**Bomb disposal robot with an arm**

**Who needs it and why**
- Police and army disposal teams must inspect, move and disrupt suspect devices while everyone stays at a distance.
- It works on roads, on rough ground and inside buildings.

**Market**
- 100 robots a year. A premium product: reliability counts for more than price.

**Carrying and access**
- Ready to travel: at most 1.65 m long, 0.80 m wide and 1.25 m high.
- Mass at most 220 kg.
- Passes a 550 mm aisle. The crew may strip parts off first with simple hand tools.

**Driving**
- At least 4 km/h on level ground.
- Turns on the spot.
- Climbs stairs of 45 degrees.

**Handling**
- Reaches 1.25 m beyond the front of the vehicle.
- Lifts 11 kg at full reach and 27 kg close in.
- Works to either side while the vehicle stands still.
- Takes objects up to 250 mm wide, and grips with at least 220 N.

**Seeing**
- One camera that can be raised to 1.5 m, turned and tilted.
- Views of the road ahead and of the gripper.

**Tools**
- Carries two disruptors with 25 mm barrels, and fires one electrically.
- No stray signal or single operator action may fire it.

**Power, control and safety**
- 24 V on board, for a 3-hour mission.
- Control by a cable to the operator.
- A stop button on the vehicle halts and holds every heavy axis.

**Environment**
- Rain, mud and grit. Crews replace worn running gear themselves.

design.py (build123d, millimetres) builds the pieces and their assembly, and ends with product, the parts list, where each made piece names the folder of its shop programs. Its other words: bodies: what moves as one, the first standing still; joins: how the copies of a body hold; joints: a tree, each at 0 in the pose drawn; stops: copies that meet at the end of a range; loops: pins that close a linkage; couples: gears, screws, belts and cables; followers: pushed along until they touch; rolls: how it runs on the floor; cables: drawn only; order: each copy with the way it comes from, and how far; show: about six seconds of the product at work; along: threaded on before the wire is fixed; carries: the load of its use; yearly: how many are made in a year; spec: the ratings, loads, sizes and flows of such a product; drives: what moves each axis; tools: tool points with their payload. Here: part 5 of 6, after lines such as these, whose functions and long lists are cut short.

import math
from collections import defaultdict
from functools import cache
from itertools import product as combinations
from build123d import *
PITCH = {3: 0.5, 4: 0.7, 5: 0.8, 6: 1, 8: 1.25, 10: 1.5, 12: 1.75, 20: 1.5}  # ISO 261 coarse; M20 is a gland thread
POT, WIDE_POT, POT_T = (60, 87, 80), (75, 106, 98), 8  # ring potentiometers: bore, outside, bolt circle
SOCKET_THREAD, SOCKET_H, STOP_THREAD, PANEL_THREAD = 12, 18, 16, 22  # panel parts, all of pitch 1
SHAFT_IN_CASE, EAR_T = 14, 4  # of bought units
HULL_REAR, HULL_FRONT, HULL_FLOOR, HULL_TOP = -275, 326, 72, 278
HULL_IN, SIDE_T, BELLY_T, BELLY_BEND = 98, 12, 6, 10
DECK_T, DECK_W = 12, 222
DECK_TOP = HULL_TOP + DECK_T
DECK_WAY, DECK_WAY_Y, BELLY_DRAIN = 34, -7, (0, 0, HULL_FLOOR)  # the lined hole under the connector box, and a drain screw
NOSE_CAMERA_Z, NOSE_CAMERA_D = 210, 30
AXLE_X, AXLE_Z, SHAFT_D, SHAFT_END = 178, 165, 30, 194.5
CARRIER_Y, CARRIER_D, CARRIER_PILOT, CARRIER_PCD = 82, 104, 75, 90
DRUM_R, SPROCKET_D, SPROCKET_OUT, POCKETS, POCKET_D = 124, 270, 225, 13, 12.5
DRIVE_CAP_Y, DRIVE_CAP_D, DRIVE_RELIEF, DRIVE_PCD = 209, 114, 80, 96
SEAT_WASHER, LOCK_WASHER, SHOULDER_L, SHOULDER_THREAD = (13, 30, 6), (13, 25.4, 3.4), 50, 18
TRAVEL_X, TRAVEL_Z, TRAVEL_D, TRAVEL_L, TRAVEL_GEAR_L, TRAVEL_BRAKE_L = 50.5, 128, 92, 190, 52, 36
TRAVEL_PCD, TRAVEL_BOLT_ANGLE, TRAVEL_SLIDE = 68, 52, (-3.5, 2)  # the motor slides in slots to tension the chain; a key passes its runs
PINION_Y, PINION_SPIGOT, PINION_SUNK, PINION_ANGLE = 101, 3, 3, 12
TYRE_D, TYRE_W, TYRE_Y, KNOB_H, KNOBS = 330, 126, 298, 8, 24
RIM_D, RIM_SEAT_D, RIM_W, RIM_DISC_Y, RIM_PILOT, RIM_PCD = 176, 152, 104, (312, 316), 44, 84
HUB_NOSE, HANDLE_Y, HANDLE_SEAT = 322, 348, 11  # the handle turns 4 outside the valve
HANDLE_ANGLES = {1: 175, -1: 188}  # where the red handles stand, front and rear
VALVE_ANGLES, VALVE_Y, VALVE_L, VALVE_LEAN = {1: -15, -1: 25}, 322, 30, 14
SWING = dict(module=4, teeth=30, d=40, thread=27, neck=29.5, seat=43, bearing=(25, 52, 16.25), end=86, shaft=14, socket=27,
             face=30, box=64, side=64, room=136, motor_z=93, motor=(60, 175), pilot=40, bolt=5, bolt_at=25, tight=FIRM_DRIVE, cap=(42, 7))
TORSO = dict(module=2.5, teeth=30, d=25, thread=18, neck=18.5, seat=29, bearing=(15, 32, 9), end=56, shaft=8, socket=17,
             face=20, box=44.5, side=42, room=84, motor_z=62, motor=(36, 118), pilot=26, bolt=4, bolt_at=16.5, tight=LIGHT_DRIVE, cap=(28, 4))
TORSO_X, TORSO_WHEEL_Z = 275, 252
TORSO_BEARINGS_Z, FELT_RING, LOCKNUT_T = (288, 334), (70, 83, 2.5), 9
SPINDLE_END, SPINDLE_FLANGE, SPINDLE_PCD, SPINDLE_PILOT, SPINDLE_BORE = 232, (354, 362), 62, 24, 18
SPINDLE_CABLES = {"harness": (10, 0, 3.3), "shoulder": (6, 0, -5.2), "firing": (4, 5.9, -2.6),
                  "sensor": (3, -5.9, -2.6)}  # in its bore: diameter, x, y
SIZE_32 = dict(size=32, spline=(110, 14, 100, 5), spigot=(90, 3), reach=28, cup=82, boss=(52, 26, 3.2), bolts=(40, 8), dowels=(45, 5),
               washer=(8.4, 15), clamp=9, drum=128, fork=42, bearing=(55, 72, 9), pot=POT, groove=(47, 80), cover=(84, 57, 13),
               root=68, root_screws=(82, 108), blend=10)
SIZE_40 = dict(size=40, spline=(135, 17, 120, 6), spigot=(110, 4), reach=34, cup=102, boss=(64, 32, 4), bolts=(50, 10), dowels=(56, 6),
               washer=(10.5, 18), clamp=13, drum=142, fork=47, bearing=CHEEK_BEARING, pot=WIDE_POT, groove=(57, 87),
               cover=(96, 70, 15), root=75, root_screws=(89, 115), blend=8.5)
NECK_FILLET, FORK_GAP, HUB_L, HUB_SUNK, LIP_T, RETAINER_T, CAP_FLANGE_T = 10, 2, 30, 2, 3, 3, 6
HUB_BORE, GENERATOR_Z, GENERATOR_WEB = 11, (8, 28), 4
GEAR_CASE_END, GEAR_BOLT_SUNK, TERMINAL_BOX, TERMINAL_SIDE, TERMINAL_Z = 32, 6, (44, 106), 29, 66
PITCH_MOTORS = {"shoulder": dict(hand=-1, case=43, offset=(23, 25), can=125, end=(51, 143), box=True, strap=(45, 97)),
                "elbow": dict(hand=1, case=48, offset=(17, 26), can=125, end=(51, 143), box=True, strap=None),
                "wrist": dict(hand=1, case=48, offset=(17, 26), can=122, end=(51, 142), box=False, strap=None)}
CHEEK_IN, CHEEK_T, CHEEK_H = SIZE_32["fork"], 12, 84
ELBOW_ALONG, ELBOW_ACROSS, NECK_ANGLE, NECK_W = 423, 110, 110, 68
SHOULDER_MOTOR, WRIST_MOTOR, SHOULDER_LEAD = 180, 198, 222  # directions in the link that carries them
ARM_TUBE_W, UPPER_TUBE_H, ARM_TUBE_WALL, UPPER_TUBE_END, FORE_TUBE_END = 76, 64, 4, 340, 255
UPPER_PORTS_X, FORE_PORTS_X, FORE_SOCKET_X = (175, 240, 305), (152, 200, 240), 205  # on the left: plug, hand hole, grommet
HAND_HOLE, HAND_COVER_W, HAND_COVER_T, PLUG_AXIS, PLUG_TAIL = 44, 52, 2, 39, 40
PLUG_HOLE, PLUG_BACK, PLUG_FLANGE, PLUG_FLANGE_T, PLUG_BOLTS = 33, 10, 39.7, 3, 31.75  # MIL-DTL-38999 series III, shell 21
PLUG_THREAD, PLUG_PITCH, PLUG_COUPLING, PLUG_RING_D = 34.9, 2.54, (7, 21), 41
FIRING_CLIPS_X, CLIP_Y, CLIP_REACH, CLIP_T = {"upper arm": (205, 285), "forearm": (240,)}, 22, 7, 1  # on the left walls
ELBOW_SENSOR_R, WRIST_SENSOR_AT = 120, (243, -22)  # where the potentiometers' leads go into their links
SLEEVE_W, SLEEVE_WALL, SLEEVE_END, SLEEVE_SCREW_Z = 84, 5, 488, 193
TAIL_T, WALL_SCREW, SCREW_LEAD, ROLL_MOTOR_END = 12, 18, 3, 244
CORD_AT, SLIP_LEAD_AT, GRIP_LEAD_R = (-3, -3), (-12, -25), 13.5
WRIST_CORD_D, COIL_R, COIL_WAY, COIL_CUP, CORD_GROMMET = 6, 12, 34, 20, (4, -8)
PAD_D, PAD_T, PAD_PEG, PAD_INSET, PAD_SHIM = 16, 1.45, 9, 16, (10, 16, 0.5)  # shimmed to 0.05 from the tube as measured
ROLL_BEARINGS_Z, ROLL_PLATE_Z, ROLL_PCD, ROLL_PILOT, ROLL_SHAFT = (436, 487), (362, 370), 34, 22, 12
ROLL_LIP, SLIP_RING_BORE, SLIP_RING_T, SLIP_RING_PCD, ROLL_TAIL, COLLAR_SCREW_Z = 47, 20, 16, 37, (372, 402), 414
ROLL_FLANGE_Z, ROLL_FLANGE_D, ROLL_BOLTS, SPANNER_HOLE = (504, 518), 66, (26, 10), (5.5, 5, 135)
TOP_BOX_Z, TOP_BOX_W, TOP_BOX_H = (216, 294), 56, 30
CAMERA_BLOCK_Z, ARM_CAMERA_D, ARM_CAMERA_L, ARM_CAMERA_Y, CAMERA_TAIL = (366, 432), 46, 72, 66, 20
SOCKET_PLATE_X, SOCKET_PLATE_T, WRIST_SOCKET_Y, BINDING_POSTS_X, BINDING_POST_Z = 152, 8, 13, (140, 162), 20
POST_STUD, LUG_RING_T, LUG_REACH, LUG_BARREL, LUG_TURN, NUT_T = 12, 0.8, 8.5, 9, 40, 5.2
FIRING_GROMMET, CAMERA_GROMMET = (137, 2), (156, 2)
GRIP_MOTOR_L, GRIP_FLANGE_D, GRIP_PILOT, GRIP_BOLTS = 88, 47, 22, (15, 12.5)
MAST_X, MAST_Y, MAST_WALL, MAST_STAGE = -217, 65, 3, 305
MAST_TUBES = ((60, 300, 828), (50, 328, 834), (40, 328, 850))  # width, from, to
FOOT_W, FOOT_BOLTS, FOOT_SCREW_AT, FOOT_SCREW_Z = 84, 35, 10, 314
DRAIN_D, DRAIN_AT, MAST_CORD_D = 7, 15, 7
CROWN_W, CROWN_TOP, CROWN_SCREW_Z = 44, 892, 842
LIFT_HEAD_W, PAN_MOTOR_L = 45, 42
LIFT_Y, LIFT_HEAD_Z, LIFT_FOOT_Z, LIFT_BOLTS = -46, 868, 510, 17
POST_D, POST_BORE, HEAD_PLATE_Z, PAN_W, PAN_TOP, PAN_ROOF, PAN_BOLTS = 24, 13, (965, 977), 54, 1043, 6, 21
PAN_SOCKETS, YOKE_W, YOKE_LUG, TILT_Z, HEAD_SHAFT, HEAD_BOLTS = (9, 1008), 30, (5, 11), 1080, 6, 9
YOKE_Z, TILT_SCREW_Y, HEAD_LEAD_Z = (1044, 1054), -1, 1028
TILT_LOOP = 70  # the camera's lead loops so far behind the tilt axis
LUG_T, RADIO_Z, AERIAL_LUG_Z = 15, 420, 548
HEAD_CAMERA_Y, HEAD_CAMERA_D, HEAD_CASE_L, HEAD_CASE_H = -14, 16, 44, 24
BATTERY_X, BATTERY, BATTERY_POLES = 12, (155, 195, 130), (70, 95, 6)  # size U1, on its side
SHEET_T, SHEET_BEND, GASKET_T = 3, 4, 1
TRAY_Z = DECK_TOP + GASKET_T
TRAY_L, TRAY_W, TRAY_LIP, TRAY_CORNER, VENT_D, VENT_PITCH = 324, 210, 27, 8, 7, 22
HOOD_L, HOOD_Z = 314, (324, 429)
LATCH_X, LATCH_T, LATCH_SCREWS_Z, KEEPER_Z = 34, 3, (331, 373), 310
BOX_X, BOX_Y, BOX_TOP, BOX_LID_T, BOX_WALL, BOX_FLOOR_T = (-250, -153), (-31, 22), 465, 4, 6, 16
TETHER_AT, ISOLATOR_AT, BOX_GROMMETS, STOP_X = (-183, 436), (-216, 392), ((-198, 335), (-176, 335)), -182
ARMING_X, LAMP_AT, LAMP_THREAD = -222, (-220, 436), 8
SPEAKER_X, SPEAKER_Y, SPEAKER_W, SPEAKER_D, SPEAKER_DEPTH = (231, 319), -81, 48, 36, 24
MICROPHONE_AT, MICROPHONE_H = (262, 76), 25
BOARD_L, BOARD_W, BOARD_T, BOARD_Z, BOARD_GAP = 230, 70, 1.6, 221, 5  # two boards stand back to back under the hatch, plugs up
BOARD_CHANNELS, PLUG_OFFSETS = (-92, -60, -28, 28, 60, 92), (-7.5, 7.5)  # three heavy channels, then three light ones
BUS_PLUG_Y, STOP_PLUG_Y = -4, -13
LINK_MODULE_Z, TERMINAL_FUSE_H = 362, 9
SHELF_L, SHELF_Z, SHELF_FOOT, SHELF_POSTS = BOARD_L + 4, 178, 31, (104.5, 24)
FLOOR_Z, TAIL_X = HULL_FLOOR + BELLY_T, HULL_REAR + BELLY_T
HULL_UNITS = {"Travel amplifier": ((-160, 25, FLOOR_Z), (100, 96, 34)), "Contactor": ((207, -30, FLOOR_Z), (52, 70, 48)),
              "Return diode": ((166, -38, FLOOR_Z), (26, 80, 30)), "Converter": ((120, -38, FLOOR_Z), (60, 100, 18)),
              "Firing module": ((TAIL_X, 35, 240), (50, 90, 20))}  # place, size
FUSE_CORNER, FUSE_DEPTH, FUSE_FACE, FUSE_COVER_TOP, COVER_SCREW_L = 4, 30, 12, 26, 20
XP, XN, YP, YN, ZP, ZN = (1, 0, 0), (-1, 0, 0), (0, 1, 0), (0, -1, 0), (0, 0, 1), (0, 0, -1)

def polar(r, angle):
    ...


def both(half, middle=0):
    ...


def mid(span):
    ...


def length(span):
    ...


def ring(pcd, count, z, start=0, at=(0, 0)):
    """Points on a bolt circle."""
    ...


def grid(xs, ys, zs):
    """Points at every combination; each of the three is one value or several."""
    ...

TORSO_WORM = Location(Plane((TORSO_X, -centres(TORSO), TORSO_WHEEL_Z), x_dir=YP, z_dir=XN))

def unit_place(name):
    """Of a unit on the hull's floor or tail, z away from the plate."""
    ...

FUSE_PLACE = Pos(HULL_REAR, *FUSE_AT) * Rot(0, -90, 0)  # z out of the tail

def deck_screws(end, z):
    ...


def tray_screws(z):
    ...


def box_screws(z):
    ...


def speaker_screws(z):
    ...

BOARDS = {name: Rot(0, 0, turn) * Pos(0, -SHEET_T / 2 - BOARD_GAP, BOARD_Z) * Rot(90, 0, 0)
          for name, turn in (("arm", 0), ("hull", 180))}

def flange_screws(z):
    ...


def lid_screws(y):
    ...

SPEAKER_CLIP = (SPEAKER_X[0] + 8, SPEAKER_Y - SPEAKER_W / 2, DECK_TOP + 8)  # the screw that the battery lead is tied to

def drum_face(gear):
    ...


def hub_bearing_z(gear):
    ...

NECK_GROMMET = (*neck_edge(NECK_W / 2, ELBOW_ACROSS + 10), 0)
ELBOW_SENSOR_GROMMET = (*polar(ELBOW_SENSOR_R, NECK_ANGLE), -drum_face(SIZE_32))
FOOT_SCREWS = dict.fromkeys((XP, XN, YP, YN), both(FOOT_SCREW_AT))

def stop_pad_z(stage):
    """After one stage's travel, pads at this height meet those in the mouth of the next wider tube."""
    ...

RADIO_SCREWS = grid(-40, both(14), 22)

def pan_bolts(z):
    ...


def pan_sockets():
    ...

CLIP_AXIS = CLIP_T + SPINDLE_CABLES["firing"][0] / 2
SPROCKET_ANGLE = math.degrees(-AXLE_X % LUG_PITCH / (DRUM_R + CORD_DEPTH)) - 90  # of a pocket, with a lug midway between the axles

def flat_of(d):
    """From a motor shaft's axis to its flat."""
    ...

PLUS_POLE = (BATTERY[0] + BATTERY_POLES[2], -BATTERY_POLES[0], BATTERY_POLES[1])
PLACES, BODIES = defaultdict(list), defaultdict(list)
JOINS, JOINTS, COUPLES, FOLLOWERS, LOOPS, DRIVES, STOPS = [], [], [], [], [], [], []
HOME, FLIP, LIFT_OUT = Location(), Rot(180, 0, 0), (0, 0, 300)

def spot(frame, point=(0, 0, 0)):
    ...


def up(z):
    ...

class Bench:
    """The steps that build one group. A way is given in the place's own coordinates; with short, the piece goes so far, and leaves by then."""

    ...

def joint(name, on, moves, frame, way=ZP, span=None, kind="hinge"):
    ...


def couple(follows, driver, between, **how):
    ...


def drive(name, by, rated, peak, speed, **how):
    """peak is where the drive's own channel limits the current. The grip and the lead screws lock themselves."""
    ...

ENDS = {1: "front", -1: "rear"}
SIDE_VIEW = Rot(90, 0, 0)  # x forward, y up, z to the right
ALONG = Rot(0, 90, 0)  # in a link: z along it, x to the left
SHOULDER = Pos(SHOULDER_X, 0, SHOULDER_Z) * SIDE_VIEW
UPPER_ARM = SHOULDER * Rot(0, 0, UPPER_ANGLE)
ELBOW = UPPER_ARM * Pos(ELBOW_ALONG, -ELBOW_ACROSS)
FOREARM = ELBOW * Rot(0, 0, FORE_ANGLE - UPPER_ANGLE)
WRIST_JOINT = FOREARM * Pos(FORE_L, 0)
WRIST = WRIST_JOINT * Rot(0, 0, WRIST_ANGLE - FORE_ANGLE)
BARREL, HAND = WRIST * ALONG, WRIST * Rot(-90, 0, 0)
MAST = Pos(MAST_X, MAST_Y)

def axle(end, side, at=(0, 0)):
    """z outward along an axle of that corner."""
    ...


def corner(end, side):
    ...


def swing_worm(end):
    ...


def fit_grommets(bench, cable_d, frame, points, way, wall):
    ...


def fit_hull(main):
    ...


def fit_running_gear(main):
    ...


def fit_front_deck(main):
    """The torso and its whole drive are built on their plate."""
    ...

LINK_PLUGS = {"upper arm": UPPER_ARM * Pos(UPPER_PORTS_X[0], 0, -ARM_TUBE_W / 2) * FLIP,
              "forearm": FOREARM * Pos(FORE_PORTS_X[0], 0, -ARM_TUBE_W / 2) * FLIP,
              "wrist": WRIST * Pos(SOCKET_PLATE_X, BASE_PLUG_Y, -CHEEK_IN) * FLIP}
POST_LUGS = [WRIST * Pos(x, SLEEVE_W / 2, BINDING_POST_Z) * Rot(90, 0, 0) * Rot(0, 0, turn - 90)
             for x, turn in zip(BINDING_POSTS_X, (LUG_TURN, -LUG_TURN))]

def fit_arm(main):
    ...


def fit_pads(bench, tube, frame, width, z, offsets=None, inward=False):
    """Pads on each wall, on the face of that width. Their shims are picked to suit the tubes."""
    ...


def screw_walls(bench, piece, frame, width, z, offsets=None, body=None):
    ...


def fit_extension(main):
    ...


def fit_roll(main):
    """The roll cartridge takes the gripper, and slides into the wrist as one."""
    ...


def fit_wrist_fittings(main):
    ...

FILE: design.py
def fit_mast(main):
    """The actuator lifts the inner tube, which half way up takes the middle one along."""
    nested, stops, mouths = None, {}, {}
    for stage, piece, body in ((2, "Inner mast tube", "mast top"), (1, "Middle mast tube", "mast middle"),
                               (0, "Outer mast tube", "hull")):
        group, (width, foot, mouth) = Bench(body), MAST_TUBES[stage]
        tube = group.put(piece, MAST)
        if body == "hull":
            group.put("Actuator lug", MAST * up(LIFT_FOOT_Z), YN, ("weld", tube))
            group.put("Actuator lug", MAST * up(AERIAL_LUG_Z) * Rot(0, 0, -90), YN, ("weld", tube))  # for the radio's aerial
            group.several("Cap screw M6x25", MAST, [(LIFT_Y, 0, AERIAL_LUG_Z - LUG_T)], ZN)
            group.several("Nut M6", MAST, [(LIFT_Y, 0, AERIAL_LUG_Z)], ZP)
            group.put("Radio bracket", MAST * Pos(-width / 2, 0, RADIO_Z), XN, ("weld", tube))
            group.several("Cap screw M6x16", MAST * Pos(-width / 2, 0, RADIO_Z), RADIO_SCREWS, ZP)
        else:
            fit_pads(group, tube, MAST, width, foot + PAD_INSET)
            stops[stage] = fit_pads(group, tube, MAST, width, stop_pad_z(stage))
        if nested:
            mouths[stage] = fit_pads(group, tube, MAST, width - 2 * MAST_WALL, mouth - PAD_INSET, inward=True)
            group.take(nested.body, nested, MAST, ZN)
        nested = group
    foot = Bench("hull")
    fit_grommets(foot, MAST_CORD_D, MAST, [(0, 0, MAST_TUBES[1][1])], ZP, foot.put("Mast foot", MAST))
    nested.take("mast foot", foot, MAST, ZN)
    screw_walls(nested, "Flat screw M5x12", MAST, MAST_TUBES[0][0], FOOT_SCREW_Z, FOOT_SCREWS)

    pan, roof = Bench("mast top"), MAST * up(PAN_TOP - PAN_ROOF)
    fit_grommets(pan, 3, MAST, [(0, PAN_W / 2, HEAD_LEAD_Z)], YP, pan.put("Pan housing", MAST))
    pan_motor = pan.unit(roof, ZN, ("Pan motor", "mast top"), ("Pan shaft", "head", Rot(0, 0, -90)))
    pan.several("Flat screw M3x10", MAST, grid(both(HEAD_BOLTS), 0, PAN_TOP), ZP)
    pan.several("Socket", MAST, pan_sockets(), YN)
    top = Bench("mast top")
    crown = top.put("Mast crown", MAST)
    post = top.put("Head post", MAST * up(CROWN_TOP), ZP, ("weld", crown))
    top.put("Head plate", MAST, ZP, ("weld", post))
    top.take("pan drive", pan, MAST, ZP)
    top.several("Cap screw M3x20", MAST, pan_bolts(HEAD_PLATE_Z[0]), ZN)
    nested.take("mast head", top, MAST, ZP)
    screw_walls(nested, "Flat screw M4x8", MAST, MAST_TUBES[2][0], CROWN_SCREW_Z, body="mast top")
    column, motor = Pos(0, LIFT_Y), Pos(0, LIFT_Y, LIFT_HEAD_Z) * Rot(0, -90, 0)
    head, _, middle, rod = nested.unit(MAST, YN, ("Lift actuator", "mast top"), ("Lift motor", "mast top", motor),
                                       ("Lift tube", "lift stage", column), ("Lift rod", "hull", column))
    nested.several("Cap screw M5x50", MAST, grid(both(LIFT_BOLTS), 6 - CROWN_W / 2 - LIFT_HEAD_W, LIFT_HEAD_Z), YN,
                   body="mast top")
    nested.several("Cap screw M6x25", MAST, [(0, LIFT_Y, LIFT_FOOT_Z - LUG_T)], ZN)
    main.take("mast", nested, MAST, ZP)
    main.several("Cap screw M6x20", MAST, grid(both(FOOT_BOLTS), both(FOOT_BOLTS), MAST_TUBES[0][1]), ZP)

    yoke, tilt = Bench("head"), MAST * Pos(0, YOKE_LUG[1], TILT_Z) * SIDE_VIEW
    yoke.put("Pan yoke", MAST)
    tilt_motor = yoke.unit(tilt, ZN, ("Tilt motor", "head"), ("Tilt shaft", "camera"))
    yoke.several("Flat screw M3x10", tilt, grid(both(HEAD_BOLTS), 0, length(YOKE_LUG)), ZP)
    case = yoke.put("Head camera case", MAST * up(TILT_Z), YN, body="camera")
    yoke.several("Set screw M3x8", MAST, [(0, TILT_SCREW_Y, TILT_Z + flat_of(HEAD_SHAFT) + 8)], ZP, body="camera")
    yoke.several("Head camera", MAST, [(0, HEAD_CAMERA_Y, TILT_Z)], XP, ("glue", case), body="camera")
    main.take("camera head", yoke, MAST, ZP)
    main.several("Set screw M3x8", MAST, [(flat_of(HEAD_SHAFT) + 8, 0, mid(YOKE_Z))], XP, body="head")
    joint("mast middle", "hull", "mast middle", MAST * up(MAST_TUBES[0][2]), ZP, (0, MAST_STAGE), "slide")
    joint("mast", "hull", "mast top", MAST * up(MAST_TUBES[1][2]), ZP, (0, 2 * MAST_STAGE), "slide")
    joint("lift stage", "hull", "lift stage", MAST * column * up(LIFT_FOOT_Z), ZP, (0, MAST_STAGE), "slide")
    joint("pan", "mast top", "head", roof, ZP, (-180, 180))
    joint("tilt", "head", "camera", tilt, ZP, (-90, 90))
    couple("lift stage", "mast", (middle, head), ratio=0.5, unit=True)
    FOLLOWERS.append({"joint": "mast middle", "between": [mouths[1], stops[2]], "toward": -1})
    drive("mast", (rod, head), 300, 500, 30)
    drive("pan", pan_motor, 0.8, 1.5, 40)
    drive("tilt", tilt_motor, 0.3, 0.6, 40)


def fit_rear_deck(main):
    deck = Bench("hull")
    deck.put("Rear deck")
    fit_mast(deck)
    deck.put("Connector box", HOME, YN)
    deck.several("Cap screw M5x20", HOME, box_screws(HULL_TOP), ZN)
    main.take("rear deck", deck, HOME, ZP)
    main.several("Cap screw M5x16", HOME, deck_screws(-1, DECK_TOP - DECK_T / 2), ZP)


def fit_deck_fittings(main):
    wall = Pos(mid(BOX_X), BOX_Y[1] - BOX_WALL, LINK_MODULE_Z) * SIDE_VIEW
    main.put("Deck liner", Pos(mid(BOX_X), DECK_WAY_Y, DECK_TOP + BOX_FLOOR_T), ZP, ("press", "Connector box-1"), short=32,
             then=(0, -60, 0))
    main.put("Link module", wall)
    main.several("Cap screw M4x10", wall, grid(both(30), 0, EAR_T), ZP)
    main.several("Stop button", HOME, [(STOP_X, mid(BOX_Y), BOX_TOP)], ZP)
    main.several("Arming switch", HOME, [(ARMING_X, mid(BOX_Y), BOX_TOP)], ZP)
    face = BOX_Y[0] - BOX_LID_T
    lid = main.put("Connector lid", HOME, YN, travel=40)
    main.several("Button screw M3x10", HOME, lid_screws(face), YN)
    fit_grommets(main, 8, HOME, [(x, face, z) for x, z in BOX_GROMMETS], YN, lid)
    for piece, (x, z) in (("Tether socket", TETHER_AT), ("Isolator", ISOLATOR_AT), ("Power lamp", LAMP_AT)):
        main.several(piece, HOME, [(x, face, z)], YN)
    housing = main.put("Speaker housing")
    main.several("Cap screw M4x50", HOME, speaker_screws(DECK_TOP + SPEAKER_W - 8), ZP)
    main.several("Button screw M4x10", HOME, [SPEAKER_CLIP], YN)
    main.several("Speaker", HOME, [(SPEAKER_X[1], SPEAKER_Y, DECK_TOP + SPEAKER_W / 2)], XP, ("glue", housing))
    foot = Pos(*MICROPHONE_AT, DECK_TOP)
    main.unit(foot, YP, ("Microphone", "hull"), ("Windshield", "hull", Pos(22, 0, MICROPHONE_H) * ALONG))
    main.several("Cap screw M4x10", foot, grid(0, both(17), EAR_T), ZP)
    main.put("Hatch gasket")
    main.put("Battery tray")
    main.several("Flat screw M4x10", HOME, tray_screws(TRAY_Z + SHEET_T), ZP)
    for turn in (0, 180):
        group, place, plus = Bench("hull"), Pos(BATTERY_X, 0, TRAY_Z + SHEET_T) * Rot(0, 0, turn), Pos(*PLUS_POLE) * ALONG
        battery = group.put("Battery", place)
        group.put("Terminal fuse", place * plus)
        group.several("Button screw M6x16", place * plus, [(0, 0, TERMINAL_FUSE_H)], ZP)
        main.take(f"fused {battery.lower()}", group, HOME, ZP)
    group = Bench("hull")
    cover = group.put("Battery cover")
    group.put("Battery pad", Pos(BATTERY_X, 0, HOOD_Z[1] - SHEET_T) * FLIP, ZP, ("glue", cover))
    main.take("battery cover", group, HOME, ZP)
    for turn in (0, 180):
        face = Pos(LATCH_X, 0) * Rot(0, 0, turn) * SIDE_VIEW * up(TRAY_W / 2)
        main.unit(face, ZP, ("Latch", "hull"), ("Latch keeper", "hull"))
        main.several("Button screw M3x6", face, grid(0, (KEEPER_Z, *LATCH_SCREWS_Z), LATCH_T), ZP)


def fit_wheel(main, end, side):
    name, hub = f"{corner(end, side)} wheel", axle(end, side) * Rot(0, 0, -SPROCKET_ANGLE * side)
    group = Bench(name)
    spool = group.put("Release hub", hub)
    group.several("Drive pin", hub, ring(DRIVE_PCD, 3, SPROCKET_OUT + 12), ZN, ("press", spool))
    tyre, *_ = group.unit(hub * up(TYRE_Y), ZP, ("Tyre", name), ("Rim", name), ("Valve", name, Rot(0, 0, 90 + VALVE_ANGLES[end])))
    group.several("Wheel bolt", hub, ring(RIM_PCD, 4, RIM_DISC_Y[1], 45), ZP)
    main.take(name, group, hub, ZP)
    group, turned = Bench(name), hub * Rot(0, 0, 90 + HANDLE_ANGLES[end])
    group.put("Draw bolt", turned)
    group.put("Lock washer", turned * up(HUB_NOSE - LOCK_WASHER[2]), ZN)
    group.several("Release handle", turned, [(HANDLE_SEAT, 0, HANDLE_Y)], XP)
    main.take(f"{name} bolt", group, hub, ZP)
    return [name, tyre]


LINE = Bench("hull")
fit_hull(LINE)
fit_running_gear(LINE)
fit_front_deck(LINE)
fit_rear_deck(LINE)
fit_deck_fittings(LINE)
fit_arm(LINE)
fit_extension(LINE)
fit_roll(LINE)
fit_wrist_fittings(LINE)
WHEELS = [fit_wheel(LINE, end, side) for end in ENDS for side in (-1, 1)]


def copies(name, piece):
    return [place * piece for place in PLACES[name]]


# ======== Cables

def via(body, frame, *points):
    return [(body, Vector(spot(frame, point))) for point in points]


def cable(d, *runs, finish="black rubber"):
    """Along corners, each rounded as widely as its neighbours allow. A corner without a body is a free loop over a joint."""
    bodies, points = zip(*(point for run in runs for point in run))
    legs = [b - a for a, b in zip(points, points[1:])]
    turns = [0, *(math.tan(math.radians(a.get_angle(b)) / 2) for a, b in zip(legs, legs[1:])), 0]
    radii = [leg.length / max(a + b, 0.001) for leg, a, b in zip(legs, turns, turns[1:])]
    backs = [turn * min(a, b, 5 * d) for turn, a, b in zip(turns, radii[:1] + radii, radii + radii[-1:])]
    through = []
    for k, way in enumerate(leg.normalized() for leg in legs):
        for body, at in ((bodies[k] or bodies[k + 1], points[k] + way * backs[k]),
                         (bodies[k + 1] or bodies[k], points[k + 1] - way * backs[k + 1])):
            if len(through) > 1 and math.dist(through[-1][1], at) < 1.5:
                through.pop()
            if not through or math.dist(through[-1][1], at) >= 1.5:
                through.append([body, [round(v, 2) for v in at], [round(v, 4) for v in way]])
    return {"d": d, "finish": finish, "through": through}


def wire(d, *points, **words):
    return cable(d, via("hull", HOME, *points), **words)


def coil(at, radius, span, quarters, start=0):
    """The corners of a coiled cord along z; its turns are heat-set, and so tighter than a straight cable bends."""
    return [(at[0] + x, at[1] + y, span[0] + length(span) * k / quarters) for k in range(quarters + 1)
            for x, y in [polar(radius * math.sqrt(2), start + 90 * k)]]


def board_plug(board, x, y=BOARD_W / 2 - 1):
    return spot(BOARDS[board], (x, y, BOARD_T + 1.5))


def motor_plug(board, channel):
    return board_plug(board, BOARD_CHANNELS[channel] + PLUG_OFFSETS[0])


def sensor_plug(board, channel):
    return board_plug(board, BOARD_CHANNELS[channel] + PLUG_OFFSETS[1])


def bus_plug(board, way):
    return board_plug(board, way * (BOARD_L / 2 - 1), BUS_PLUG_Y)


def stop_plug(board, way):
    return board_plug(board, way * (BOARD_L / 2 - 1), STOP_PLUG_Y)


def rising(plug, rise):
    """A lead leaves its plug straight up."""
    return plug, spot(up(rise), plug)


def terminal(name, x=0, y=0):
    """On top of a unit in the hull."""
    return spot(unit_place(name), (x, y, HULL_UNITS[name][1][2]))


def fuse_stud(z, y):
    """On the fuse block's back."""
    return spot(FUSE_PLACE, (z, y, -FUSE_DEPTH))


def stop_contact(x, y):
    return STOP_X + x, mid(BOX_Y) + y, BOX_TOP - 18


def travel_terminal(end, from_tail):
    """On top of a travel motor."""
    d = TRAVEL_D - (8 if from_tail < TRAVEL_BRAKE_L else 2)
    return end * TRAVEL_X, end * (TRAVEL_L - HULL_IN - from_tail), TRAVEL_Z + d / 2


def motor_tail(frame, gear, x, back=0):
    return spot(frame, (x, 0, gear["motor_z"] + gear["motor"][1] - back))


def amplifier(x, y):
    return terminal("Travel amplifier", x, y)


def pole(end, side):
    return BATTERY_X + end * (BATTERY[0] + BATTERY_POLES[2]), side * BATTERY_POLES[0], TRAY_Z + SHEET_T + BATTERY_POLES[1]


def fuse_lug(end, y, z):
    """On the side of a battery's terminal fuse."""
    return spot(Pos(end * TERMINAL_FUSE_H / 2, y, z), pole(end, -end))

def link_plug(x, z):
    return mid(BOX_X) + x, BOX_Y[1] - BOX_WALL - 8, LINK_MODULE_Z + z


def sensor_lead(on, gear, housing, lead_way, out=None):
    """From a pitch joint's potentiometer, along the groove under the cheek, and out of its end to the height out."""
    (start, end), z, floor = gear["groove"], hub_bearing_z(gear)[1] + RETAINER_T + POT_T - 1, 2 - drum_face(gear)
    return via(on, housing * Rot(0, 0, lead_way), (gear["pot"][1] / 2 + 1.5, 0, z), (start, 0, z - POT_T + 1), (start, 0, floor),
               (end - 1, 0, floor), *([(end - 1, 0, out)] if out else []))


RED = "#b0241e plastic"
ARM_SPLICE, MAST_SPLICE = (128, -12, 262), (-150, 24, 266)  # where the harnesses fan out to the boards
ISOLATOR_BACK = BOX_Y[0] - BOX_LID_T + 24
LOOP_Z, SHOULDER_LOOP_Z = -75, -82  # the harness passes the pitch joints on the left, over their covers
SENSOR_LOOP_Z, FIRING_LOOP = -57, 8  # the firing cable loops so far outside the harness
UPPER_SPLICE, FORE_SPLICE = (UPPER_PORTS_X[1], 0, 8), (185, 0, 2)
WRIST_SPLICE = (SOCKET_PLATE_X, CORD_GROMMET[1], -CORD_GROMMET[0])
ROLL_SPLICE, CROWN_SPLICE = (-9, 7, ROLL_MOTOR_END), (0, 0, 850)


def plug_of(name, out):
    """On the axis of the plug at a pitch motor's terminal box."""
    return TERMINAL_BOX[1] + SOCKET_H + out, -PITCH_MOTORS[name]["hand"] * TERMINAL_SIDE, TERMINAL_Z


def to_link_plug(body):
    return via(body, LINK_PLUGS[body], (-PLUG_TAIL - 20, 0, PLUG_AXIS), (-PLUG_TAIL, 0, PLUG_AXIS))


def from_link_socket(body, depth):
    return via(body, LINK_PLUGS[body], (0, 0, -PLUG_BACK), (0, 0, -depth))


def up_the_spindle(name, before, bottom, *after):
    """A cable from the hull, which turns up into the torso's spindle at the height bottom, and passes its own hole in the seal."""
    d, x, y = SPINDLE_CABLES[name]
    return cable(d, via("hull", HOME, *before, *grid(TORSO_X + x, y, (bottom, 240))),
                 via("torso", HOME, over_spindle(name, SPINDLE_FLANGE[1])), *after)


def over_spindle(name, z):
    return TORSO_X + SPINDLE_CABLES[name][1], SPINDLE_CABLES[name][2], z


def clipped(body, frame, *stations):
    """Along the line of a link's cable clips."""
    return via(body, frame, *grid(stations, CLIP_Y + CLIP_REACH, -ARM_TUBE_W / 2 - CLIP_AXIS))


# Rails
#   24 V: two 12 V 35 Ah batteries in series, each with a 125 A fuse on its plus pole. The isolator is in the minus lead, which ends
#     at the amplifier's stud. No rail touches the hull. All other fuses of the rails lie under the cover on the tail.
#   24 V for the drives, 120 A peak: through the contactor (coil fused at 3 A). Feeds the amplifier (2 x 60 A) or, while the robot
#     stands, both boards (fused at 40 A each); and the firing module (5 A fuse). The return diode lies across the contactor, cathode
#     to the batteries, so that they take what the motors give back even when it is open.
#   12 V, 5 A: from the converter (5 A fuse), ahead of the contactor. Feeds the link module, and through it the boards' logic,
#     the run loop, the power lamp, the three cameras, the microphone and the speaker.
#   5 V, 1 A: made on each board, from 24 V or after a stop from 12 V, for its controller, potentiometers and encoders.
# Stop. One contact of the button breaks the contactor's coil. The other breaks the run loop, 12 V, to both boards and to the
# amplifier's safe stop input; without it their hardware shuts every bridge and sets every brake, whatever the bus carries.
# Drivers. Each channel has its own fuse, current sense and limit. Its brake has a 0.5 A fuse and a protected switch of its own,
# and springs set it whenever the bridge is not enabled, trips or reports a fault. A small motor's cable also holds the cores of its
# sensor and brake.
#   Amplifier: both travel motors by three 10 mm2 phase leads each; their brakes and encoders by a lead of their own.
#   Arm board, heavy channels: shoulder (limit 8.5 A) with its brake and encoder by the shoulder lead, its potentiometer by a lead of
#     its own; elbow (10 A) and wrist (9 A) with their brakes, encoders and potentiometers by the arm harness. Light channels:
#     extension (2.5 A), roll (3 A) with its brake, and grip (2 A) by the arm harness, the last through the slip ring.
#   Hull board, heavy channels: torso (5 A), rear swing and front swing (11 A each) with their brakes by their own leads, as are
#     the swing potentiometers. Light channels: mast lift (2.5 A) with its end switches, pan and tilt (0.3 A each) by the mast cord.
#   Torso, extension, pan and tilt have absolute encoders, and need no homing.
#   Link module: tether, RS-485 to boards, amplifier and firing module, head camera by the mast cord, arm camera and tool socket
#     by the arm harness.
#   Firing module: the binding posts by a screened pair in a cable of its own, which passes no plug. It shorts them until the key
#     is turned and the operator has sent arm and then fire.
# Cores, all thin-walled. The arm harness has 33: five motors 10, three brakes 6, two wipers 2, 5 V and ground 2, four encoders 8,
#   camera 3, tool socket 2. The elbow's and wrist's leads are 1.5 mm2 and take three contacts each (22 A), which fills the 41 ways.
#   26 cores pass the elbow and 19 the wrist. The wrist's coiled cord has 10 cores, and the mast's 17.
# The heavy leads end in crimped lugs under rubber boots, and a tie behind each grommet takes the pull; these are left out
CABLES = [
    # Battery circuit: plus to the contactor, the link between the batteries, minus to isolator and amplifier
    wire(8, fuse_lug(1, 0, -10), (192, -78, 352), (205, -86, 322), (205, -86, 250), terminal("Contactor", 12, -14), finish=RED),
    wire(8, pole(1, 1), (199, 61, 382), (205, 0, 323), (205, 0, 245), (164, 11, 239), (124, 12, 265), (-182, -11, 268),
         (-213, 2, 291), (-198, -4, 335), (-198, -62, 335), (-176, -68, 361), (-147, -50, 373), (-148, 50, 386),
         fuse_lug(-1, -10, 0)),
    wire(8, pole(-1, -1), (-175, -80, 380), (-176, -73, 335), (-176, -3, 335), (-190, -2, 362),
         (ISOLATOR_AT[0] + PANEL_THREAD / 2, ISOLATOR_BACK, ISOLATOR_AT[1])),
    wire(8, (ISOLATOR_AT[0], ISOLATOR_BACK, ISOLATOR_AT[1] - PANEL_THREAD / 2), (-202, -16, 292), (-152, -10, 182),
         amplifier(35, -28)),
    # From the contactor to the amplifier and on to the fuses' switched bus, from ahead of it to their live bus; the return diode
    wire(8, terminal("Contactor", -4, 10), (195, -20, 134), (167, -22, 140), (68, -18, 178), (-78, -17, 178), amplifier(40, -12), finish=RED),
    wire(8, amplifier(40, -12), (-133, 13, 129), (-175, -2, 135), fuse_stud(-10, -20), finish=RED),
    wire(8, terminal("Contactor", 12, -14), (208, -32, 142), (172, -30, 140), (73, -32, 176), (-125, -15, 209), (-170, 11, 200),
         fuse_stud(-10, 20), finish=RED),
    wire(6, terminal("Contactor", -4, 10), (184, -16, 147), terminal("Return diode", 0, 18), finish=RED),
    wire(6, terminal("Contactor", 12, -14), (198, -59, 152), terminal("Return diode", 0, -18), finish=RED),
    # Fused supplies and their returns: the boards, the converter and its 12 V to the link module, the firing module
    wire(6, *rising(board_plug("arm", 3.6), 31), (-27, -47, 277), (-175, 12, 245), fuse_stud(10, -24), finish=RED),
    wire(6, *rising(board_plug("hull", 3.6), 31), (-91, 24, 269), (-152, 20, 238), fuse_stud(10, -12), finish=RED),
    wire(6, *rising(board_plug("arm", -3.6), 31), (-32, -29, 280), (-82, -26, 195), amplifier(35, -28)),
    wire(6, *rising(board_plug("hull", -3.6), 31), (-26, 20, 281), (-111, 37, 167), amplifier(35, -28)),
    wire(3, fuse_stud(10, 12), (-152, 27, 193), (74, 35, 180), terminal("Converter", 10, 30), finish=RED),
    wire(3, amplifier(22, -28), (-91, -3, 175), (77, -10, 176), terminal("Converter", 10, 18)),
    wire(4, terminal("Converter", 10, -10), (69, -21, 188), (-111, -14, 236), (-210, 0, 261), link_plug(0, -21), finish=RED),
    wire(3, fuse_stud(10, 0), (-234, 13, 209), terminal("Firing module", 15, -28), finish=RED),
    wire(3, amplifier(22, -28), (-162, 20, 192), terminal("Firing module", 15, -16)),
    wire(2.5, link_plug(-10, 21), (-219, -17, 432), (LAMP_AT[0], BOX_Y[0] - BOX_LID_T + 14, LAMP_AT[1])),
    # The contactor's coil: from its fuse to the stop button, on to the coil, and back
    wire(2.5, fuse_stud(10, 24), (-240, 41, 201), (-206, -5, 275), (-185, -11, 353), stop_contact(4, -3), finish=RED),
    wire(2.5, stop_contact(-4, -3), (-193, -28, 336), (-199, 15, 260), (-57, -42, 199), (153, -37, 156),
         terminal("Contactor", -20, -6), finish=RED),
    wire(2.5, terminal("Contactor", -20, -16), (184, -46, 130), (90, -50, 173), (-80, -15, 184), amplifier(22, -28)),
    # The run loop: from the link module through the button's second contact to both boards and the amplifier
    wire(2.5, link_plug(20, 21), (-180, 4, 410), stop_contact(4, 3), finish=RED),
    wire(2.5, stop_contact(-4, 3), (-197, -2, 400), (-205, 3, 261), (-118, 11, 212), stop_plug("hull", 1), finish=RED),
    wire(2.5, stop_plug("hull", -1), (126, 10, BOARD_Z + STOP_PLUG_Y), (126, -10, BOARD_Z + STOP_PLUG_Y), stop_plug("arm", 1), finish=RED),
    wire(2.5, stop_plug("arm", -1), (-118, -9, 205), amplifier(10, 0), finish=RED),
    # Tether; RS-485 and 12 V from the link module to the boards and the amplifier; the firing module's link and key
    wire(4, (TETHER_AT[0], BOX_Y[0] + 14, TETHER_AT[1]), (-185, -11, 426), link_plug(10, 21)),
    wire(3, link_plug(-10, -21), (-213, -11, 282), bus_plug("hull", 1)),
    wire(3, bus_plug("hull", -1), (120, 12, 229), (121, -11, 230), bus_plug("arm", 1)),
    wire(3, bus_plug("arm", -1), (-158, -1, 155), amplifier(-40, 0)),
    wire(3, link_plug(-20, -21), (-207, -18, 278), terminal("Firing module", -15, -28)),
    wire(3, (ARMING_X, mid(BOX_Y), BOX_TOP - 18), (-186, -8, 364), (-207, -8, 280), terminal("Firing module", -15, -16)),
    # Travel motors: three phases and a signal lead each
    wire(6, amplifier(42, 8), (-77, 36, 177), (44, 36, 178), travel_terminal(1, 56)),
    wire(6, amplifier(42, 19), (-78, 42, 177), (42, 44, 179), travel_terminal(1, 48)),
    wire(6, amplifier(42, 30), (-79, 52, 177), (34, 53, 182), travel_terminal(1, 40)),
    wire(5, amplifier(28, 30), (-79, 60, 178), (40, 72, 177), travel_terminal(1, 20)),
    wire(6, amplifier(8, -30), (-148, -14, 151), (-79, -32, 194), travel_terminal(-1, 56)),
    wire(6, amplifier(-4, -30), (-137, 2, 152), (-68, -46, 184), travel_terminal(-1, 48)),
    wire(6, amplifier(-16, -30), (-105, -25, 215), (-82, -41, 192), travel_terminal(-1, 40)),
    wire(5, amplifier(28, 0), (-116, 2, 165), (-76, -58, 189), travel_terminal(-1, 20)),
    # Swing motors and their potentiometers, torso motor
    wire(6, *rising(motor_plug("hull", 2), 31), (-92, 44, 276), (-106, 53, 251), motor_tail(swing_worm(1), SWING, 20)),
    wire(6, *rising(motor_plug("hull", 1), 31), (93, -13, 280), (106, -36, 229), motor_tail(swing_worm(-1), SWING, 20)),
    wire(3, *rising(sensor_plug("hull", 2), 16), (37, -17, 255), (78, -40, 217),
         (AXLE_X - POT[1] / 2, POT_T / 2 - CARRIER_Y, AXLE_Z)),
    wire(3, *rising(sensor_plug("hull", 1), 16), (27, 21, 266), (-21, 31, 234),
         (POT[1] / 2 - AXLE_X, CARRIER_Y - POT_T / 2, AXLE_Z)),
    wire(5, *rising(motor_plug("hull", 0), 28), (113, -12, 279), motor_tail(TORSO_WORM, TORSO, 17, 30)),
    # Drive camera, speaker and microphone
    wire(3, (HULL_FRONT - 26, 0, NOSE_CAMERA_Z), (263, 15, 215), (49, 25, 253), (-194, 3, 270), (-198, 2, 322), link_plug(-5, -21)),
    wire(3, (SPEAKER_X[1] - SPEAKER_DEPTH, SPEAKER_Y, DECK_TOP + SPEAKER_W / 2), (221, -84, 311), (221, -84, 262), (68, -46, 278),
         (-190, -15, 268), link_plug(5, -21)),
    wire(3, (MICROPHONE_AT[0] - 20, MICROPHONE_AT[1], DECK_TOP + MICROPHONE_H), (237, 74, 315), (224, 17, 325), (224, 17, 264),
         (-195, 19, 261), (-193, -5, 281), link_plug(10, -21)),
    # Tails of the arm harness and the mast cord
    wire(5, *rising(motor_plug("arm", 0), 28), (23, -1, 275), ARM_SPLICE),
    wire(5, *rising(motor_plug("arm", 1), 28), (23, -53, 288), ARM_SPLICE),
    wire(4, *rising(motor_plug("arm", 3), 22), (71, 1, 276), ARM_SPLICE),
    wire(4, *rising(motor_plug("arm", 4), 22), (85, -11, 274), ARM_SPLICE),
    wire(4, *rising(motor_plug("arm", 5), 22), (107, -16, 263), ARM_SPLICE),
    wire(3, link_plug(15, -21), (-209, -13, 296), (-191, -9, 257), (58, 23, 278), ARM_SPLICE),
    wire(4, *rising(motor_plug("hull", 3), 22), MAST_SPLICE),
    wire(4, *rising(motor_plug("hull", 4), 22), (-107, 17, 275), MAST_SPLICE),
    wire(4, *rising(motor_plug("hull", 5), 22), (-120, 15, 273), MAST_SPLICE),
    wire(2.5, link_plug(-15, -21), (-210, -8, 306), (-208, -1, 269), MAST_SPLICE),
    # The sensor and brake cores of each motor's cable, out of its jacket
    *[wire(2.5, *rising(motor_plug(board, channel), 12), *rising(sensor_plug(board, channel), 12)[::-1])
      for board in BOARDS for channel in range(len(BOARD_CHANNELS)) if (board, channel) != ("arm", 5)],
    # The arm harness runs up the torso's spindle and is plugged to each link in turn; its branches are spliced inside the links.
    up_the_spindle("harness", [ARM_SPLICE, (432, -120, 49)], 190,
                   via("torso", HOME, over_spindle("harness", 392.5), (TORSO_X - 1, -SHOULDER_LOOP_Z, 392)),
                   via(None, SHOULDER, (46, 2, SHOULDER_LOOP_Z)), via("upper arm", UPPER_ARM, (60, 0, SHOULDER_LOOP_Z)),
                   to_link_plug("upper arm")),
    cable(10, from_link_socket("upper arm", ARM_TUBE_W / 2 + UPPER_SPLICE[2]), via("upper arm", UPPER_ARM, UPPER_SPLICE)),
    cable(9, via("upper arm", UPPER_ARM, UPPER_SPLICE, *grid(UPPER_PORTS_X[2], 0, (0, -33, -41, LOOP_Z)), (380, 0, LOOP_Z)),
          via(None, ELBOW, (8, 0, LOOP_Z)), to_link_plug("forearm")),
    cable(9, from_link_socket("forearm", ARM_TUBE_W / 2 + FORE_SPLICE[2]), via("forearm", FOREARM, FORE_SPLICE)),
    cable(8, via("forearm", FOREARM, FORE_SPLICE, *grid(FORE_PORTS_X[2], 0, (0, LOOP_Z))),
          via(None, WRIST_JOINT, (26, 24, LOOP_Z)), to_link_plug("wrist")),
    cable(8, from_link_socket("wrist", PLUG_BACK + 10), via("wrist", WRIST, WRIST_SPLICE)),
    up_the_spindle("shoulder", [*rising(motor_plug("arm", 2), 31), (111, 8, 286), (293, -52, 92)], 194,
                   via("torso", HOME, over_spindle("shoulder", 388), (TORSO_X, -58, 388), (201, -28, 239)),
                   via("torso", SHOULDER * Rot(0, 0, SHOULDER_MOTOR) * up(SIZE_40["fork"] - CHEEK_IN), plug_of("shoulder", 21),
                       plug_of("shoulder", 0))),
    cable(6, via("upper arm", UPPER_ARM, UPPER_SPLICE, (300, 4, 3)),
          via("upper arm", ELBOW * Pos(*NECK_GROMMET) * Rot(0, 0, NECK_ANGLE - 90), (-40, 0, 0), (31, 0, 0)),
          via("upper arm", ELBOW * Rot(0, 0, NECK_ANGLE), (172, -60, 25), plug_of("elbow", 44), plug_of("elbow", 0))),
    cable(6, via("forearm", FOREARM, FORE_SPLICE, (FORE_SOCKET_X, 0, 0), (FORE_SOCKET_X, 0, 70)),
          via("forearm", WRIST_JOINT * Rot(0, 0, WRIST_MOTOR), (110, -7, 78))),
    # The potentiometers: the shoulder's down the spindle to its channel's plug, the others into their links to the splices
    up_the_spindle("sensor", [*rising(sensor_plug("arm", 2), 22), (124, 8, 258), (164, 1, 241)], 210,
                   via("torso", HOME, over_spindle("sensor", 378), (269, 13, 379), (286, 25, 378)),
                   sensor_lead("torso", SIZE_40, SHOULDER, SHOULDER_LEAD)[::-1]),
    cable(3, sensor_lead("upper arm", SIZE_32, ELBOW, NECK_ANGLE, SENSOR_LOOP_Z),
          via("upper arm", ELBOW, *grid(*ELBOW_SENSOR_GROMMET[:2], (SENSOR_LOOP_Z, -FORK_GAP - drum_face(SIZE_32), -2))),
          via("upper arm", UPPER_ARM, (UPPER_TUBE_END, 8, -4), (290, 12, 2), UPPER_SPLICE)),
    cable(3, sensor_lead("forearm", SIZE_32, WRIST_JOINT, 180, SENSOR_LOOP_Z),
          via("forearm", FOREARM, *grid(*WRIST_SENSOR_AT, (SENSOR_LOOP_Z, -40, -10)), FORE_SPLICE)),
    # The firing cable runs unbroken beside the harness and outside the links; its two cores end in the binding posts' lugs.
    up_the_spindle("firing", [terminal("Firing module", -15, 0), (-101, 22, 223), (73, 24, 211), (112, 25, 214)], 205,
                   via("torso", HOME, *grid(TORSO_X + 7, (-1, FIRING_LOOP - SHOULDER_LOOP_Z), 383)),
                   via(None, SHOULDER, (34, -6, SHOULDER_LOOP_Z - FIRING_LOOP)),
                   via("upper arm", UPPER_ARM, (60, 14, SHOULDER_LOOP_Z - FIRING_LOOP), (135, CLIP_Y + CLIP_REACH, -66)),
                   clipped("upper arm", UPPER_ARM, 180, 310), via("upper arm", UPPER_ARM, (380, 12, LOOP_Z - FIRING_LOOP)),
                   via(None, ELBOW, (10, 0, LOOP_Z - FIRING_LOOP)),
                   via("forearm", FOREARM, (60, 14, LOOP_Z - FIRING_LOOP), (135, CLIP_Y + CLIP_REACH, -62)),
                   clipped("forearm", FOREARM, 180, 254), via("forearm", FOREARM, (282, CLIP_Y + CLIP_REACH, LOOP_Z - FIRING_LOOP)),
                   via(None, WRIST_JOINT, (22, 24, LOOP_Z - FIRING_LOOP)),
                   via("wrist", WRIST, (60, 24, LOOP_Z - FIRING_LOOP), (FIRING_GROMMET[0], 62, -52),
                       *grid(FIRING_GROMMET[0], (62, 48, 28), FIRING_GROMMET[1]))),
    *[cable(2, via("wrist", WRIST, *grid(FIRING_GROMMET[0], (28, SLEEVE_W / 2 - down), FIRING_GROMMET[1])),
            via("wrist", lug, *grid(LUG_REACH, 0, (down, LUG_BARREL)))) for lug, down in zip(POST_LUGS, (21, 24))],
    # Wrist: extension motor, tool socket, arm camera, coiled cord to the roll motor, slip ring, grip motor
    cable(3, via("wrist", WRIST, WRIST_SPLICE, (SOCKET_PLATE_X, 12, -12))),
    cable(3, via("wrist", WRIST, WRIST_SPLICE, (SOCKET_PLATE_X, WRIST_SOCKET_Y, 6),
                 (SOCKET_PLATE_X, WRIST_SOCKET_Y, CHEEK_IN + 2))),
    cable(4, via("wrist", WRIST, WRIST_SPLICE, *grid(CAMERA_GROMMET[0], (8, 48, 64), CAMERA_GROMMET[1]),
                 (TOP_BOX_Z[0] - SOCKET_H, (SLEEVE_W + TOP_BOX_H) / 2, 0))),
    cable(4, via("wrist", BARREL, *grid(0, (SLEEVE_W + TOP_BOX_H) / 2, (TOP_BOX_Z[0] + 6, TOP_BOX_Z[1] - 6)))),
    cable(4, via("wrist", BARREL, *grid(0, (SLEEVE_W + TOP_BOX_H) / 2, (TOP_BOX_Z[1] + SOCKET_H, 330)), (-38, 60, 365),
                 *grid((-38, 0), ARM_CAMERA_Y, CAMERA_BLOCK_Z[1] - 15.6))),
    cable(WRIST_CORD_D, via("wrist", WRIST, WRIST_SPLICE),
          via("wrist", BARREL, (*CORD_GROMMET, 190), *coil(CORD_AT, COIL_R, (198, 211), 8, 45)),
          via("slide", BARREL, *coil(CORD_AT, COIL_R, (213, 236), 15, 135), ROLL_SPLICE)),
    cable(3, via("slide", BARREL, (-7, -14.4, 270), (*SLIP_LEAD_AT, 292), (*SLIP_LEAD_AT, 376), (-9.5, -19.8, 384))),
    cable(3, via("hand", BARREL, *grid(0, -GRIP_LEAD_R, (ROLL_PLATE_Z[1] + SLIP_RING_T, ROLL_FLANGE_Z[1] - GRIP_MOTOR_L)))),
    # Mast: coiled cord to the pan motor, and its branches to the lift actuator, round the pan axis to the tilt motor, and on to the camera
    cable(MAST_CORD_D, via("hull", HOME, MAST_SPLICE),
          via("hull", MAST, (0, 0, 264), (0, 0, 336), *coil((0, 0), COIL_R, (360, 570), 48, 45)),
          via("mast top", MAST, *coil((0, 0), COIL_R, (580, 790), 48, 135), (0, 0, 816), CROWN_SPLICE)),
    cable(4, via("mast top", MAST, CROWN_SPLICE, (0, 0, PAN_TOP - PAN_ROOF - PAN_MOTOR_L))),
    cable(3, via("mast top", MAST, CROWN_SPLICE, (0, 0, LIFT_HEAD_Z), (0, -CROWN_W / 2, LIFT_HEAD_Z))),
    cable(3, via("mast top", MAST, CROWN_SPLICE, (0, 4, 980), (0, 14.5, 992), (0, 14.5, HEAD_LEAD_Z), (0, 41, HEAD_LEAD_Z),
                 (-8, 35, 1048), *coil((0, 0), 23, (1046, 1047), 1, 150)),
          via("head", MAST, *coil((0, 0), 23, (1049, 1052), 1, 330), (-4, 21, 1054), (-4, 21, TILT_Z - 11))),
    cable(3, via("head", MAST, (-30, 21, TILT_Z), (-TILT_LOOP, 21, TILT_Z)),
          via("camera", MAST, (-TILT_LOOP, HEAD_CAMERA_Y, TILT_Z), (-HEAD_CASE_L / 2, HEAD_CAMERA_Y, TILT_Z))),
]


# ======== Pieces

def made(material, finish, *names):
    return {name: {"folder": name.lower().replace(" ", "_"), "material": material, "finish": finish} for name in names}


def sized(*names):
    """The pieces that a pitch joint of each size has."""
    return [f"{name} {gear['size']}" for name in names for gear in (SIZE_32, SIZE_40)]


def bought(unit, *parts):
    """The parts of one bought unit, each (piece, finish, grams) with its further words."""
    return {name: {"bought": unit, "finish": finish, "grams": grams, **(more[0] if more else {})}
            for name, finish, grams, *more in parts}


def threads(points, way, d, depth, male=False, pitch=None):
    """Threads that start at the points, and run against the way that their face looks."""
    return {"threads": [{"male": male, "d": d, "pitch": pitch or PITCH[d], "from": list(p),
                         "to": [a - depth * b for a, b in zip(p, way)]} for p in points]}


BLASTED, DARK_ALU, MOTOR_BLUE = "#b9b8b3 anodised aluminium", "#8b8c8c anodised aluminium", "#8fa3ad paint"
BLACK, RUBBER, ZINC, STEEL, ORIGIN = "black plastic", "black rubber", "zinc steel", "steel", [(0, 0, 0)]
STANDARDS = {"Cap": "ISO4762", "Flat": "ISO10642", "Button": "ISO7380", "Set": "ISO4026"}
BEARINGS = {"Axle bearing": ("ball bearing 6206-2RS", 200), "Sprocket bearing": ("ball bearing 6010-2RS", 260),
            "Tip bearing": ("double-row ball bearing 3204-2RS", 160),
            "Torso bearing": ("taper roller bearing 32007", 230), "Hub bearing": ("ball bearing 6811-2RS", 83),
            "Cheek bearing": ("ball bearing 6814-2RS", 140), "Roll bearing": ("ball bearing 6808-2RS", 33),
            "Swing worm bearing": ("taper roller bearing 30205", 155),
            "Torso worm bearing": ("angular contact ball bearing 7002", 30),
            "Grip worm bearing": ("angular contact ball bearing 7001", 21)}

PIECES = {
    **made("aluminium 6061-T6", BLASTED, "Right hull side", "Left hull side", "Front deck", "Rear deck", "Bezel", "Swing arm",
           "Mid block", "Roller bracket", "Connector box", "Connector lid", "Speaker housing", "Shoulder housing", "Elbow housing",
           "Wrist housing", *sized("Bearing cheek", "Drive cheek", "Joint cover", "Root block"), "Upper arm tube", "Forearm tube",
           "Hand cover", "Rest post", "Wrist base", "Socket plate", "Wrist sleeve", "Side cover", "Face plate", "Top box",
           "Camera block", "Tool mount", "Tool clamp", "Gripper case", "Gripper lid", "Gripper front", "Mast foot", "Outer mast tube",
           "Actuator lug", "Radio bracket", "Mast crown", "Head post", "Head plate", "Pan housing", "Pan yoke", "Head camera case"),
    **made("aluminium 6061-T6", "aluminium", "Bearing carrier", "Swing carrier", "Swing box", "Swing adapter", "Torso box",
           "Torso cover", "Torso adapter", "Sprocket", "Outer spacer", "Hub cap", "Hold down roller", "Middle roller", "Road roller",
           "Belly roller", "Release hub", "Pedestal", *sized("Drum cap"), "Bulkhead", "Slide tube", "Tail plate", "Nose block",
           "Roll spacer", "Roll motor plate", "Thrust ring", "Middle mast tube", "Inner mast tube"),
    **made("aluminium 6061-T6", DARK_ALU, "Tip wheel"),
    **made("aluminium 6061-T6", "#c8242b anodised aluminium", "Release handle"),
    **made("aluminium 7075-T6", "aluminium", *sized("Output hub"), "Roll spindle", "Drive link", "Idle link", "Finger"),
    **made("aluminium 5052-H32", BLASTED, "Belly", "Battery tray", "Battery cover", "Board shelf"),
    **made("steel C45", ZINC, "Arm hub", "Drive cap", "End washer", "Hub washer", "Tip axle", "Roller bolt", "Long spacer",
           "Wheel spacer", "Inner spacer", "Sprocket spacer", *sized("Hub spacer"), "Spindle collar"),
    **made("steel C45", "blackened steel", "Tension block", "Chain wheel", "Chain pinion", *sized("Clamp ring")),
    **made("alloy steel 42CrMo4", STEEL, "Cross shaft", "Swing worm", "Torso worm", "Grip worm", "Torso spindle", "Grip shaft"),
    **made("alloy steel 42CrMo4", ZINC, "Draw bolt"),
    **made("stainless steel 303", "stainless steel", "Tie rod", "Link pin"),
    **made("stainless steel 304", "stainless steel", *sized("Bearing retainer"), "Wiper frame"),
    **made("acetal (POM)", "white plastic", "Slide pad"),
    **made("acetal (POM)", BLACK, "Terminal plate"),
    **made("rubber NBR", RUBBER, "Jaw pad", "Wiper"),
    **made("foam", RUBBER, "Hatch gasket", "Battery pad"),  # closed-cell EPDM
    **made("felt", RUBBER, "Felt ring", "Spindle felt"),
    **made("FR4", "green plastic", "Driver board"),
    **{name: {"bought": f"{STANDARDS[name.split()[0]]} {name.split()[-1]}", "finish": ZINC}
       for name in PLACES if " screw M" in name},
    **{f"{kind} {which} ring": {"bought": unit, "finish": STEEL, "grams": round(grams * share)}
       for kind, (unit, grams) in BEARINGS.items() for which, share in (("inner", 0.4), ("outer", 0.6))},
    "Wheel bolt": {"bought": "ISO4017 M8x16"},
    "Nut M6": {"bought": "ISO4032 M6", "finish": ZINC},
    "O ring 32": {"bought": "ORING 107.3x1.5"},
    "O ring 40": {"bought": "ORING 132.3x1.5"},
    **bought("hardened washer ISO 7089 M8, 300 HV", ("Slot washer", ZINC, 1.8)),
    **bought("hardened dowel pin ISO 8734 5 x 12", ("Pinion dowel", STEEL, 2)),
    **bought("hardened dowel pin ISO 8734 5 x 45", ("Cup dowel 32", STEEL, 7)),
    **bought("hardened dowel pin ISO 8734 6 x 45", ("Cup dowel 40", STEEL, 10)),
    **bought("hardened dowel pin ISO 8734 8 x 20", ("Root dowel", STEEL, 8)),
    **bought("hardened small washer ISO 7092 M8, 300 HV", ("Cup washer 32", ZINC, 1.5)),
    **bought("hardened small washer ISO 7092 M10, 300 HV", ("Cup washer 40", ZINC, 2)),
    **bought("shim ring DIN 988 10 x 16, 0.1 to 1 thick", ("Pad shim", "stainless steel", 0.5)),
    **bought("large washer ISO 7093 M5", ("Stop washer", ZINC, 1.5)),
    **bought("shoulder screw ISO 7379 16 x 50 M12",
             ("Shoulder screw", "blackened steel", 128, threads(ORIGIN, ZP, 12, SHOULDER_THREAD, male=True))),
    **bought("hardened heavy washer DIN 7349 13 x 30 x 6", ("Seat washer", ZINC, 27)),
    **bought("wedge lock washer pair 13 x 25.4 x 3.4", ("Lock washer", "stainless steel", 9)),
    **bought("half-length grooved pin ISO 8741 10 x 24", ("Drive pin", STEEL, 15)),
    **bought("large washer ISO 7093 M8", ("Tip washer", ZINC, 6)),
    **bought("parallel key DIN 6885 8 x 7 x 70", ("Swing key", STEEL, 30)),
    **bought("parallel key DIN 6885 8 x 7 x 80", ("Hub key", STEEL, 34)),
    **bought("parallel key DIN 6885 8 x 7 x 36", ("Torso key", STEEL, 15)),
    **bought("parallel key DIN 6885 4 x 4 x 28", ("Grip key", STEEL, 3)),
    **bought("flanged plain bush 16 x 18 x 17", ("Roller bush", "bronze", 9)),
    **bought("plain bush 8 x 10 x 30", ("Pin bush", "bronze", 7)),
    **bought("plain bush 12 x 14 x 6", ("Grip bush", "bronze", 2)),
    **bought("spacer tube 8 x 4.3 x 50", ("Pillar", ZINC, 14)),
    **bought("nylon board spacer 6 x 3.2 x 5", ("Board spacer", "white plastic", 0.1)),
    **bought("aluminium hexagon spacer M6 x 100, male and female",
             ("Shelf post", "aluminium", 23, {"threads": threads(ORIGIN, ZP, 6, BELLY_T, male=True)["threads"]
                                              + threads([(0, 0, SHELF_Z - FLOOR_Z)], ZP, 6, 12)["threads"]})),
    **bought("shaft seal 50 x 62 x 7 NBR with dust lip", ("Lip seal", RUBBER, 15, {"material": "rubber NBR"})),
    **bought("shaft seal 50 x 62 x 7 NBR", ("Swing seal", RUBBER, 14, {"material": "rubber NBR"})),
    **bought("sealing end cap 42 x 7 NBR", ("Swing cap", RUBBER, 14, {"material": "rubber NBR"})),
    **bought("sealing end cap 28 x 4 NBR", ("Torso cap", RUBBER, 5, {"material": "rubber NBR"})),
    **bought("sealing insert 18 for cables of 10, 6, 4 and 3 mm", ("Spindle seal", RUBBER, 2, {"material": "rubber EPDM"})),
    **bought("nylon cable bush 34 x 29", ("Deck liner", BLACK, 6)),
    **bought("worm wheel, module 4, 30 teeth, CuSn12Ni rim on a steel hub, bore 30 with two keyways", ("Swing wheel", "bronze", 3100)),
    **bought("worm wheel, module 2.5, 30 teeth, CuSn12Ni rim on a steel hub, bore 30 with keyway", ("Torso wheel", "bronze", 800)),
    **bought("worm wheel, module 1.5, 45 teeth, CuSn12Ni, bore 12 with keyway", ("Grip wheel", "bronze", 470)),
    **bought("locknut with locking insert KMK 6, M30 x 1.5",
             ("Locknut", STEEL, 55, threads(ORIGIN, ZP, SHAFT_D, LOCKNUT_T, pitch=1.5))),
    **{name: {"bought": f"sealing grommet for a {name.split()[1]} mm cable", "finish": RUBBER, "grams": 1,
              "material": "rubber EPDM"}
       for name in PLACES if name.startswith("Grommet")},
    **bought("M12 panel socket with keyed plug",
             ("Socket", BLACK, 14, threads(ORIGIN, ZP, SOCKET_THREAD, 6, male=True, pitch=1))),
    **bought("flange socket MIL-DTL-38999 series III, insert 21-41, 41 ways of 7.5 A",
             ("Link socket", ZINC, 45, threads([(0, 0, PLUG_COUPLING[1])], ZP, PLUG_THREAD, length(PLUG_COUPLING), True, PLUG_PITCH))),
    **bought("keyed plug MIL-DTL-38999 series III, insert 21-41, 41 ways of 7.5 A, with angled backshell",
             ("Link plug", "black paint", 90, threads([(0, 0, PLUG_COUPLING[0])], ZN, PLUG_THREAD, length(PLUG_COUPLING), pitch=PLUG_PITCH))),
    **bought("insulated binding post M6", ("Binding post", "#5a2420 plastic", 7, threads(ORIGIN, ZP, 6, POST_STUD, male=True))),
    **bought("crimp ring lug M6, angled", ("Ring lug", "brass", 1)),
    **bought("nylon P-clip for a 4 mm cable", ("Cable clip", BLACK, 0.3)),
    **bought("nylon cable tie saddle for an M5 screw", ("Tie saddle", "#8d8580 plastic", 1.2)),
    **bought("rubber buffer 34 x 34 with M8 stud", ("Buffer", RUBBER, 50, threads(ORIGIN, ZP, 8, 12, male=True))),
    **bought("knob 44 with M8 stud", ("Mount knob", "#8d8580 plastic", 35, threads(ORIGIN, ZP, 8, 11, male=True))),
    **bought("pneumatic wheel 13 x 5.00-6", ("Tyre", RUBBER, 2600, {"material": "rubber NR"}), ("Rim", "white paint", 1900),
             ("Valve", RUBBER, 10)),
    **bought("cleated track belt 42 wide, corded, 25 drive lugs at 61.14", ("End belt", RUBBER, 950, {"material": "rubber NR"})),
    **bought("cleated track belt 28 wide, corded, 26 drive lugs at 61.14", ("Main belt", RUBBER, 650, {"material": "rubber NR"})),
    **bought("roller chain 06B, 64 links", ("Chain", "blackened steel", 250)),
    **bought("brushless planetary gear motor 24 V 750 W 16:1 with output flange, brake and encoder",
             ("Travel motor", "black paint", 5600, threads(ring(TRAVEL_PCD, 4, HULL_IN, TRAVEL_BOLT_ANGLE), ZP, 8, 15)),
             ("Travel shaft", STEEL, 180, threads(flange_screws(PINION_Y), ZP, 5, 10))),
    **bought("planetary gear motor 24 V 200 W 120:1 with brake", ("Swing motor", "black paint", 2500), ("Swing motor shaft", STEEL, 60)),
    **bought("planetary gear motor 24 V 60 W 60:1 with brake and multi-turn absolute encoder", ("Torso motor", "black paint", 700),
             ("Torso motor shaft", STEEL, 13)),

    **{name: words for title, unit, grams in (("Shoulder", "worm gear motor 24 V 120 W 22:1 with brake and encoder", 1350),
                                              ("Elbow", "worm gear motor 24 V 120 W 11.25:1 with brake and encoder", 1300),
                                              ("Wrist", "worm gear motor 24 V 80 W 9.5:1 with brake and encoder", 1050))
       for name, words in bought(unit, (f"{title} gear case", "#a9aaa8 paint", 650), (f"{title} motor", MOTOR_BLUE, grams),
                                 (f"{title} motor shaft", STEEL, 70,
                                  threads([(0, 0, GENERATOR_Z[0] + GENERATOR_WEB)], ZN, 5, 11))).items()},
    **bought("strain wave gear set CSG-32-160-2A with Oldham coupling", ("Circular spline 32", STEEL, 520),
             ("Wave generator 32", STEEL, 250), ("Flexspline 32", STEEL, 120)),
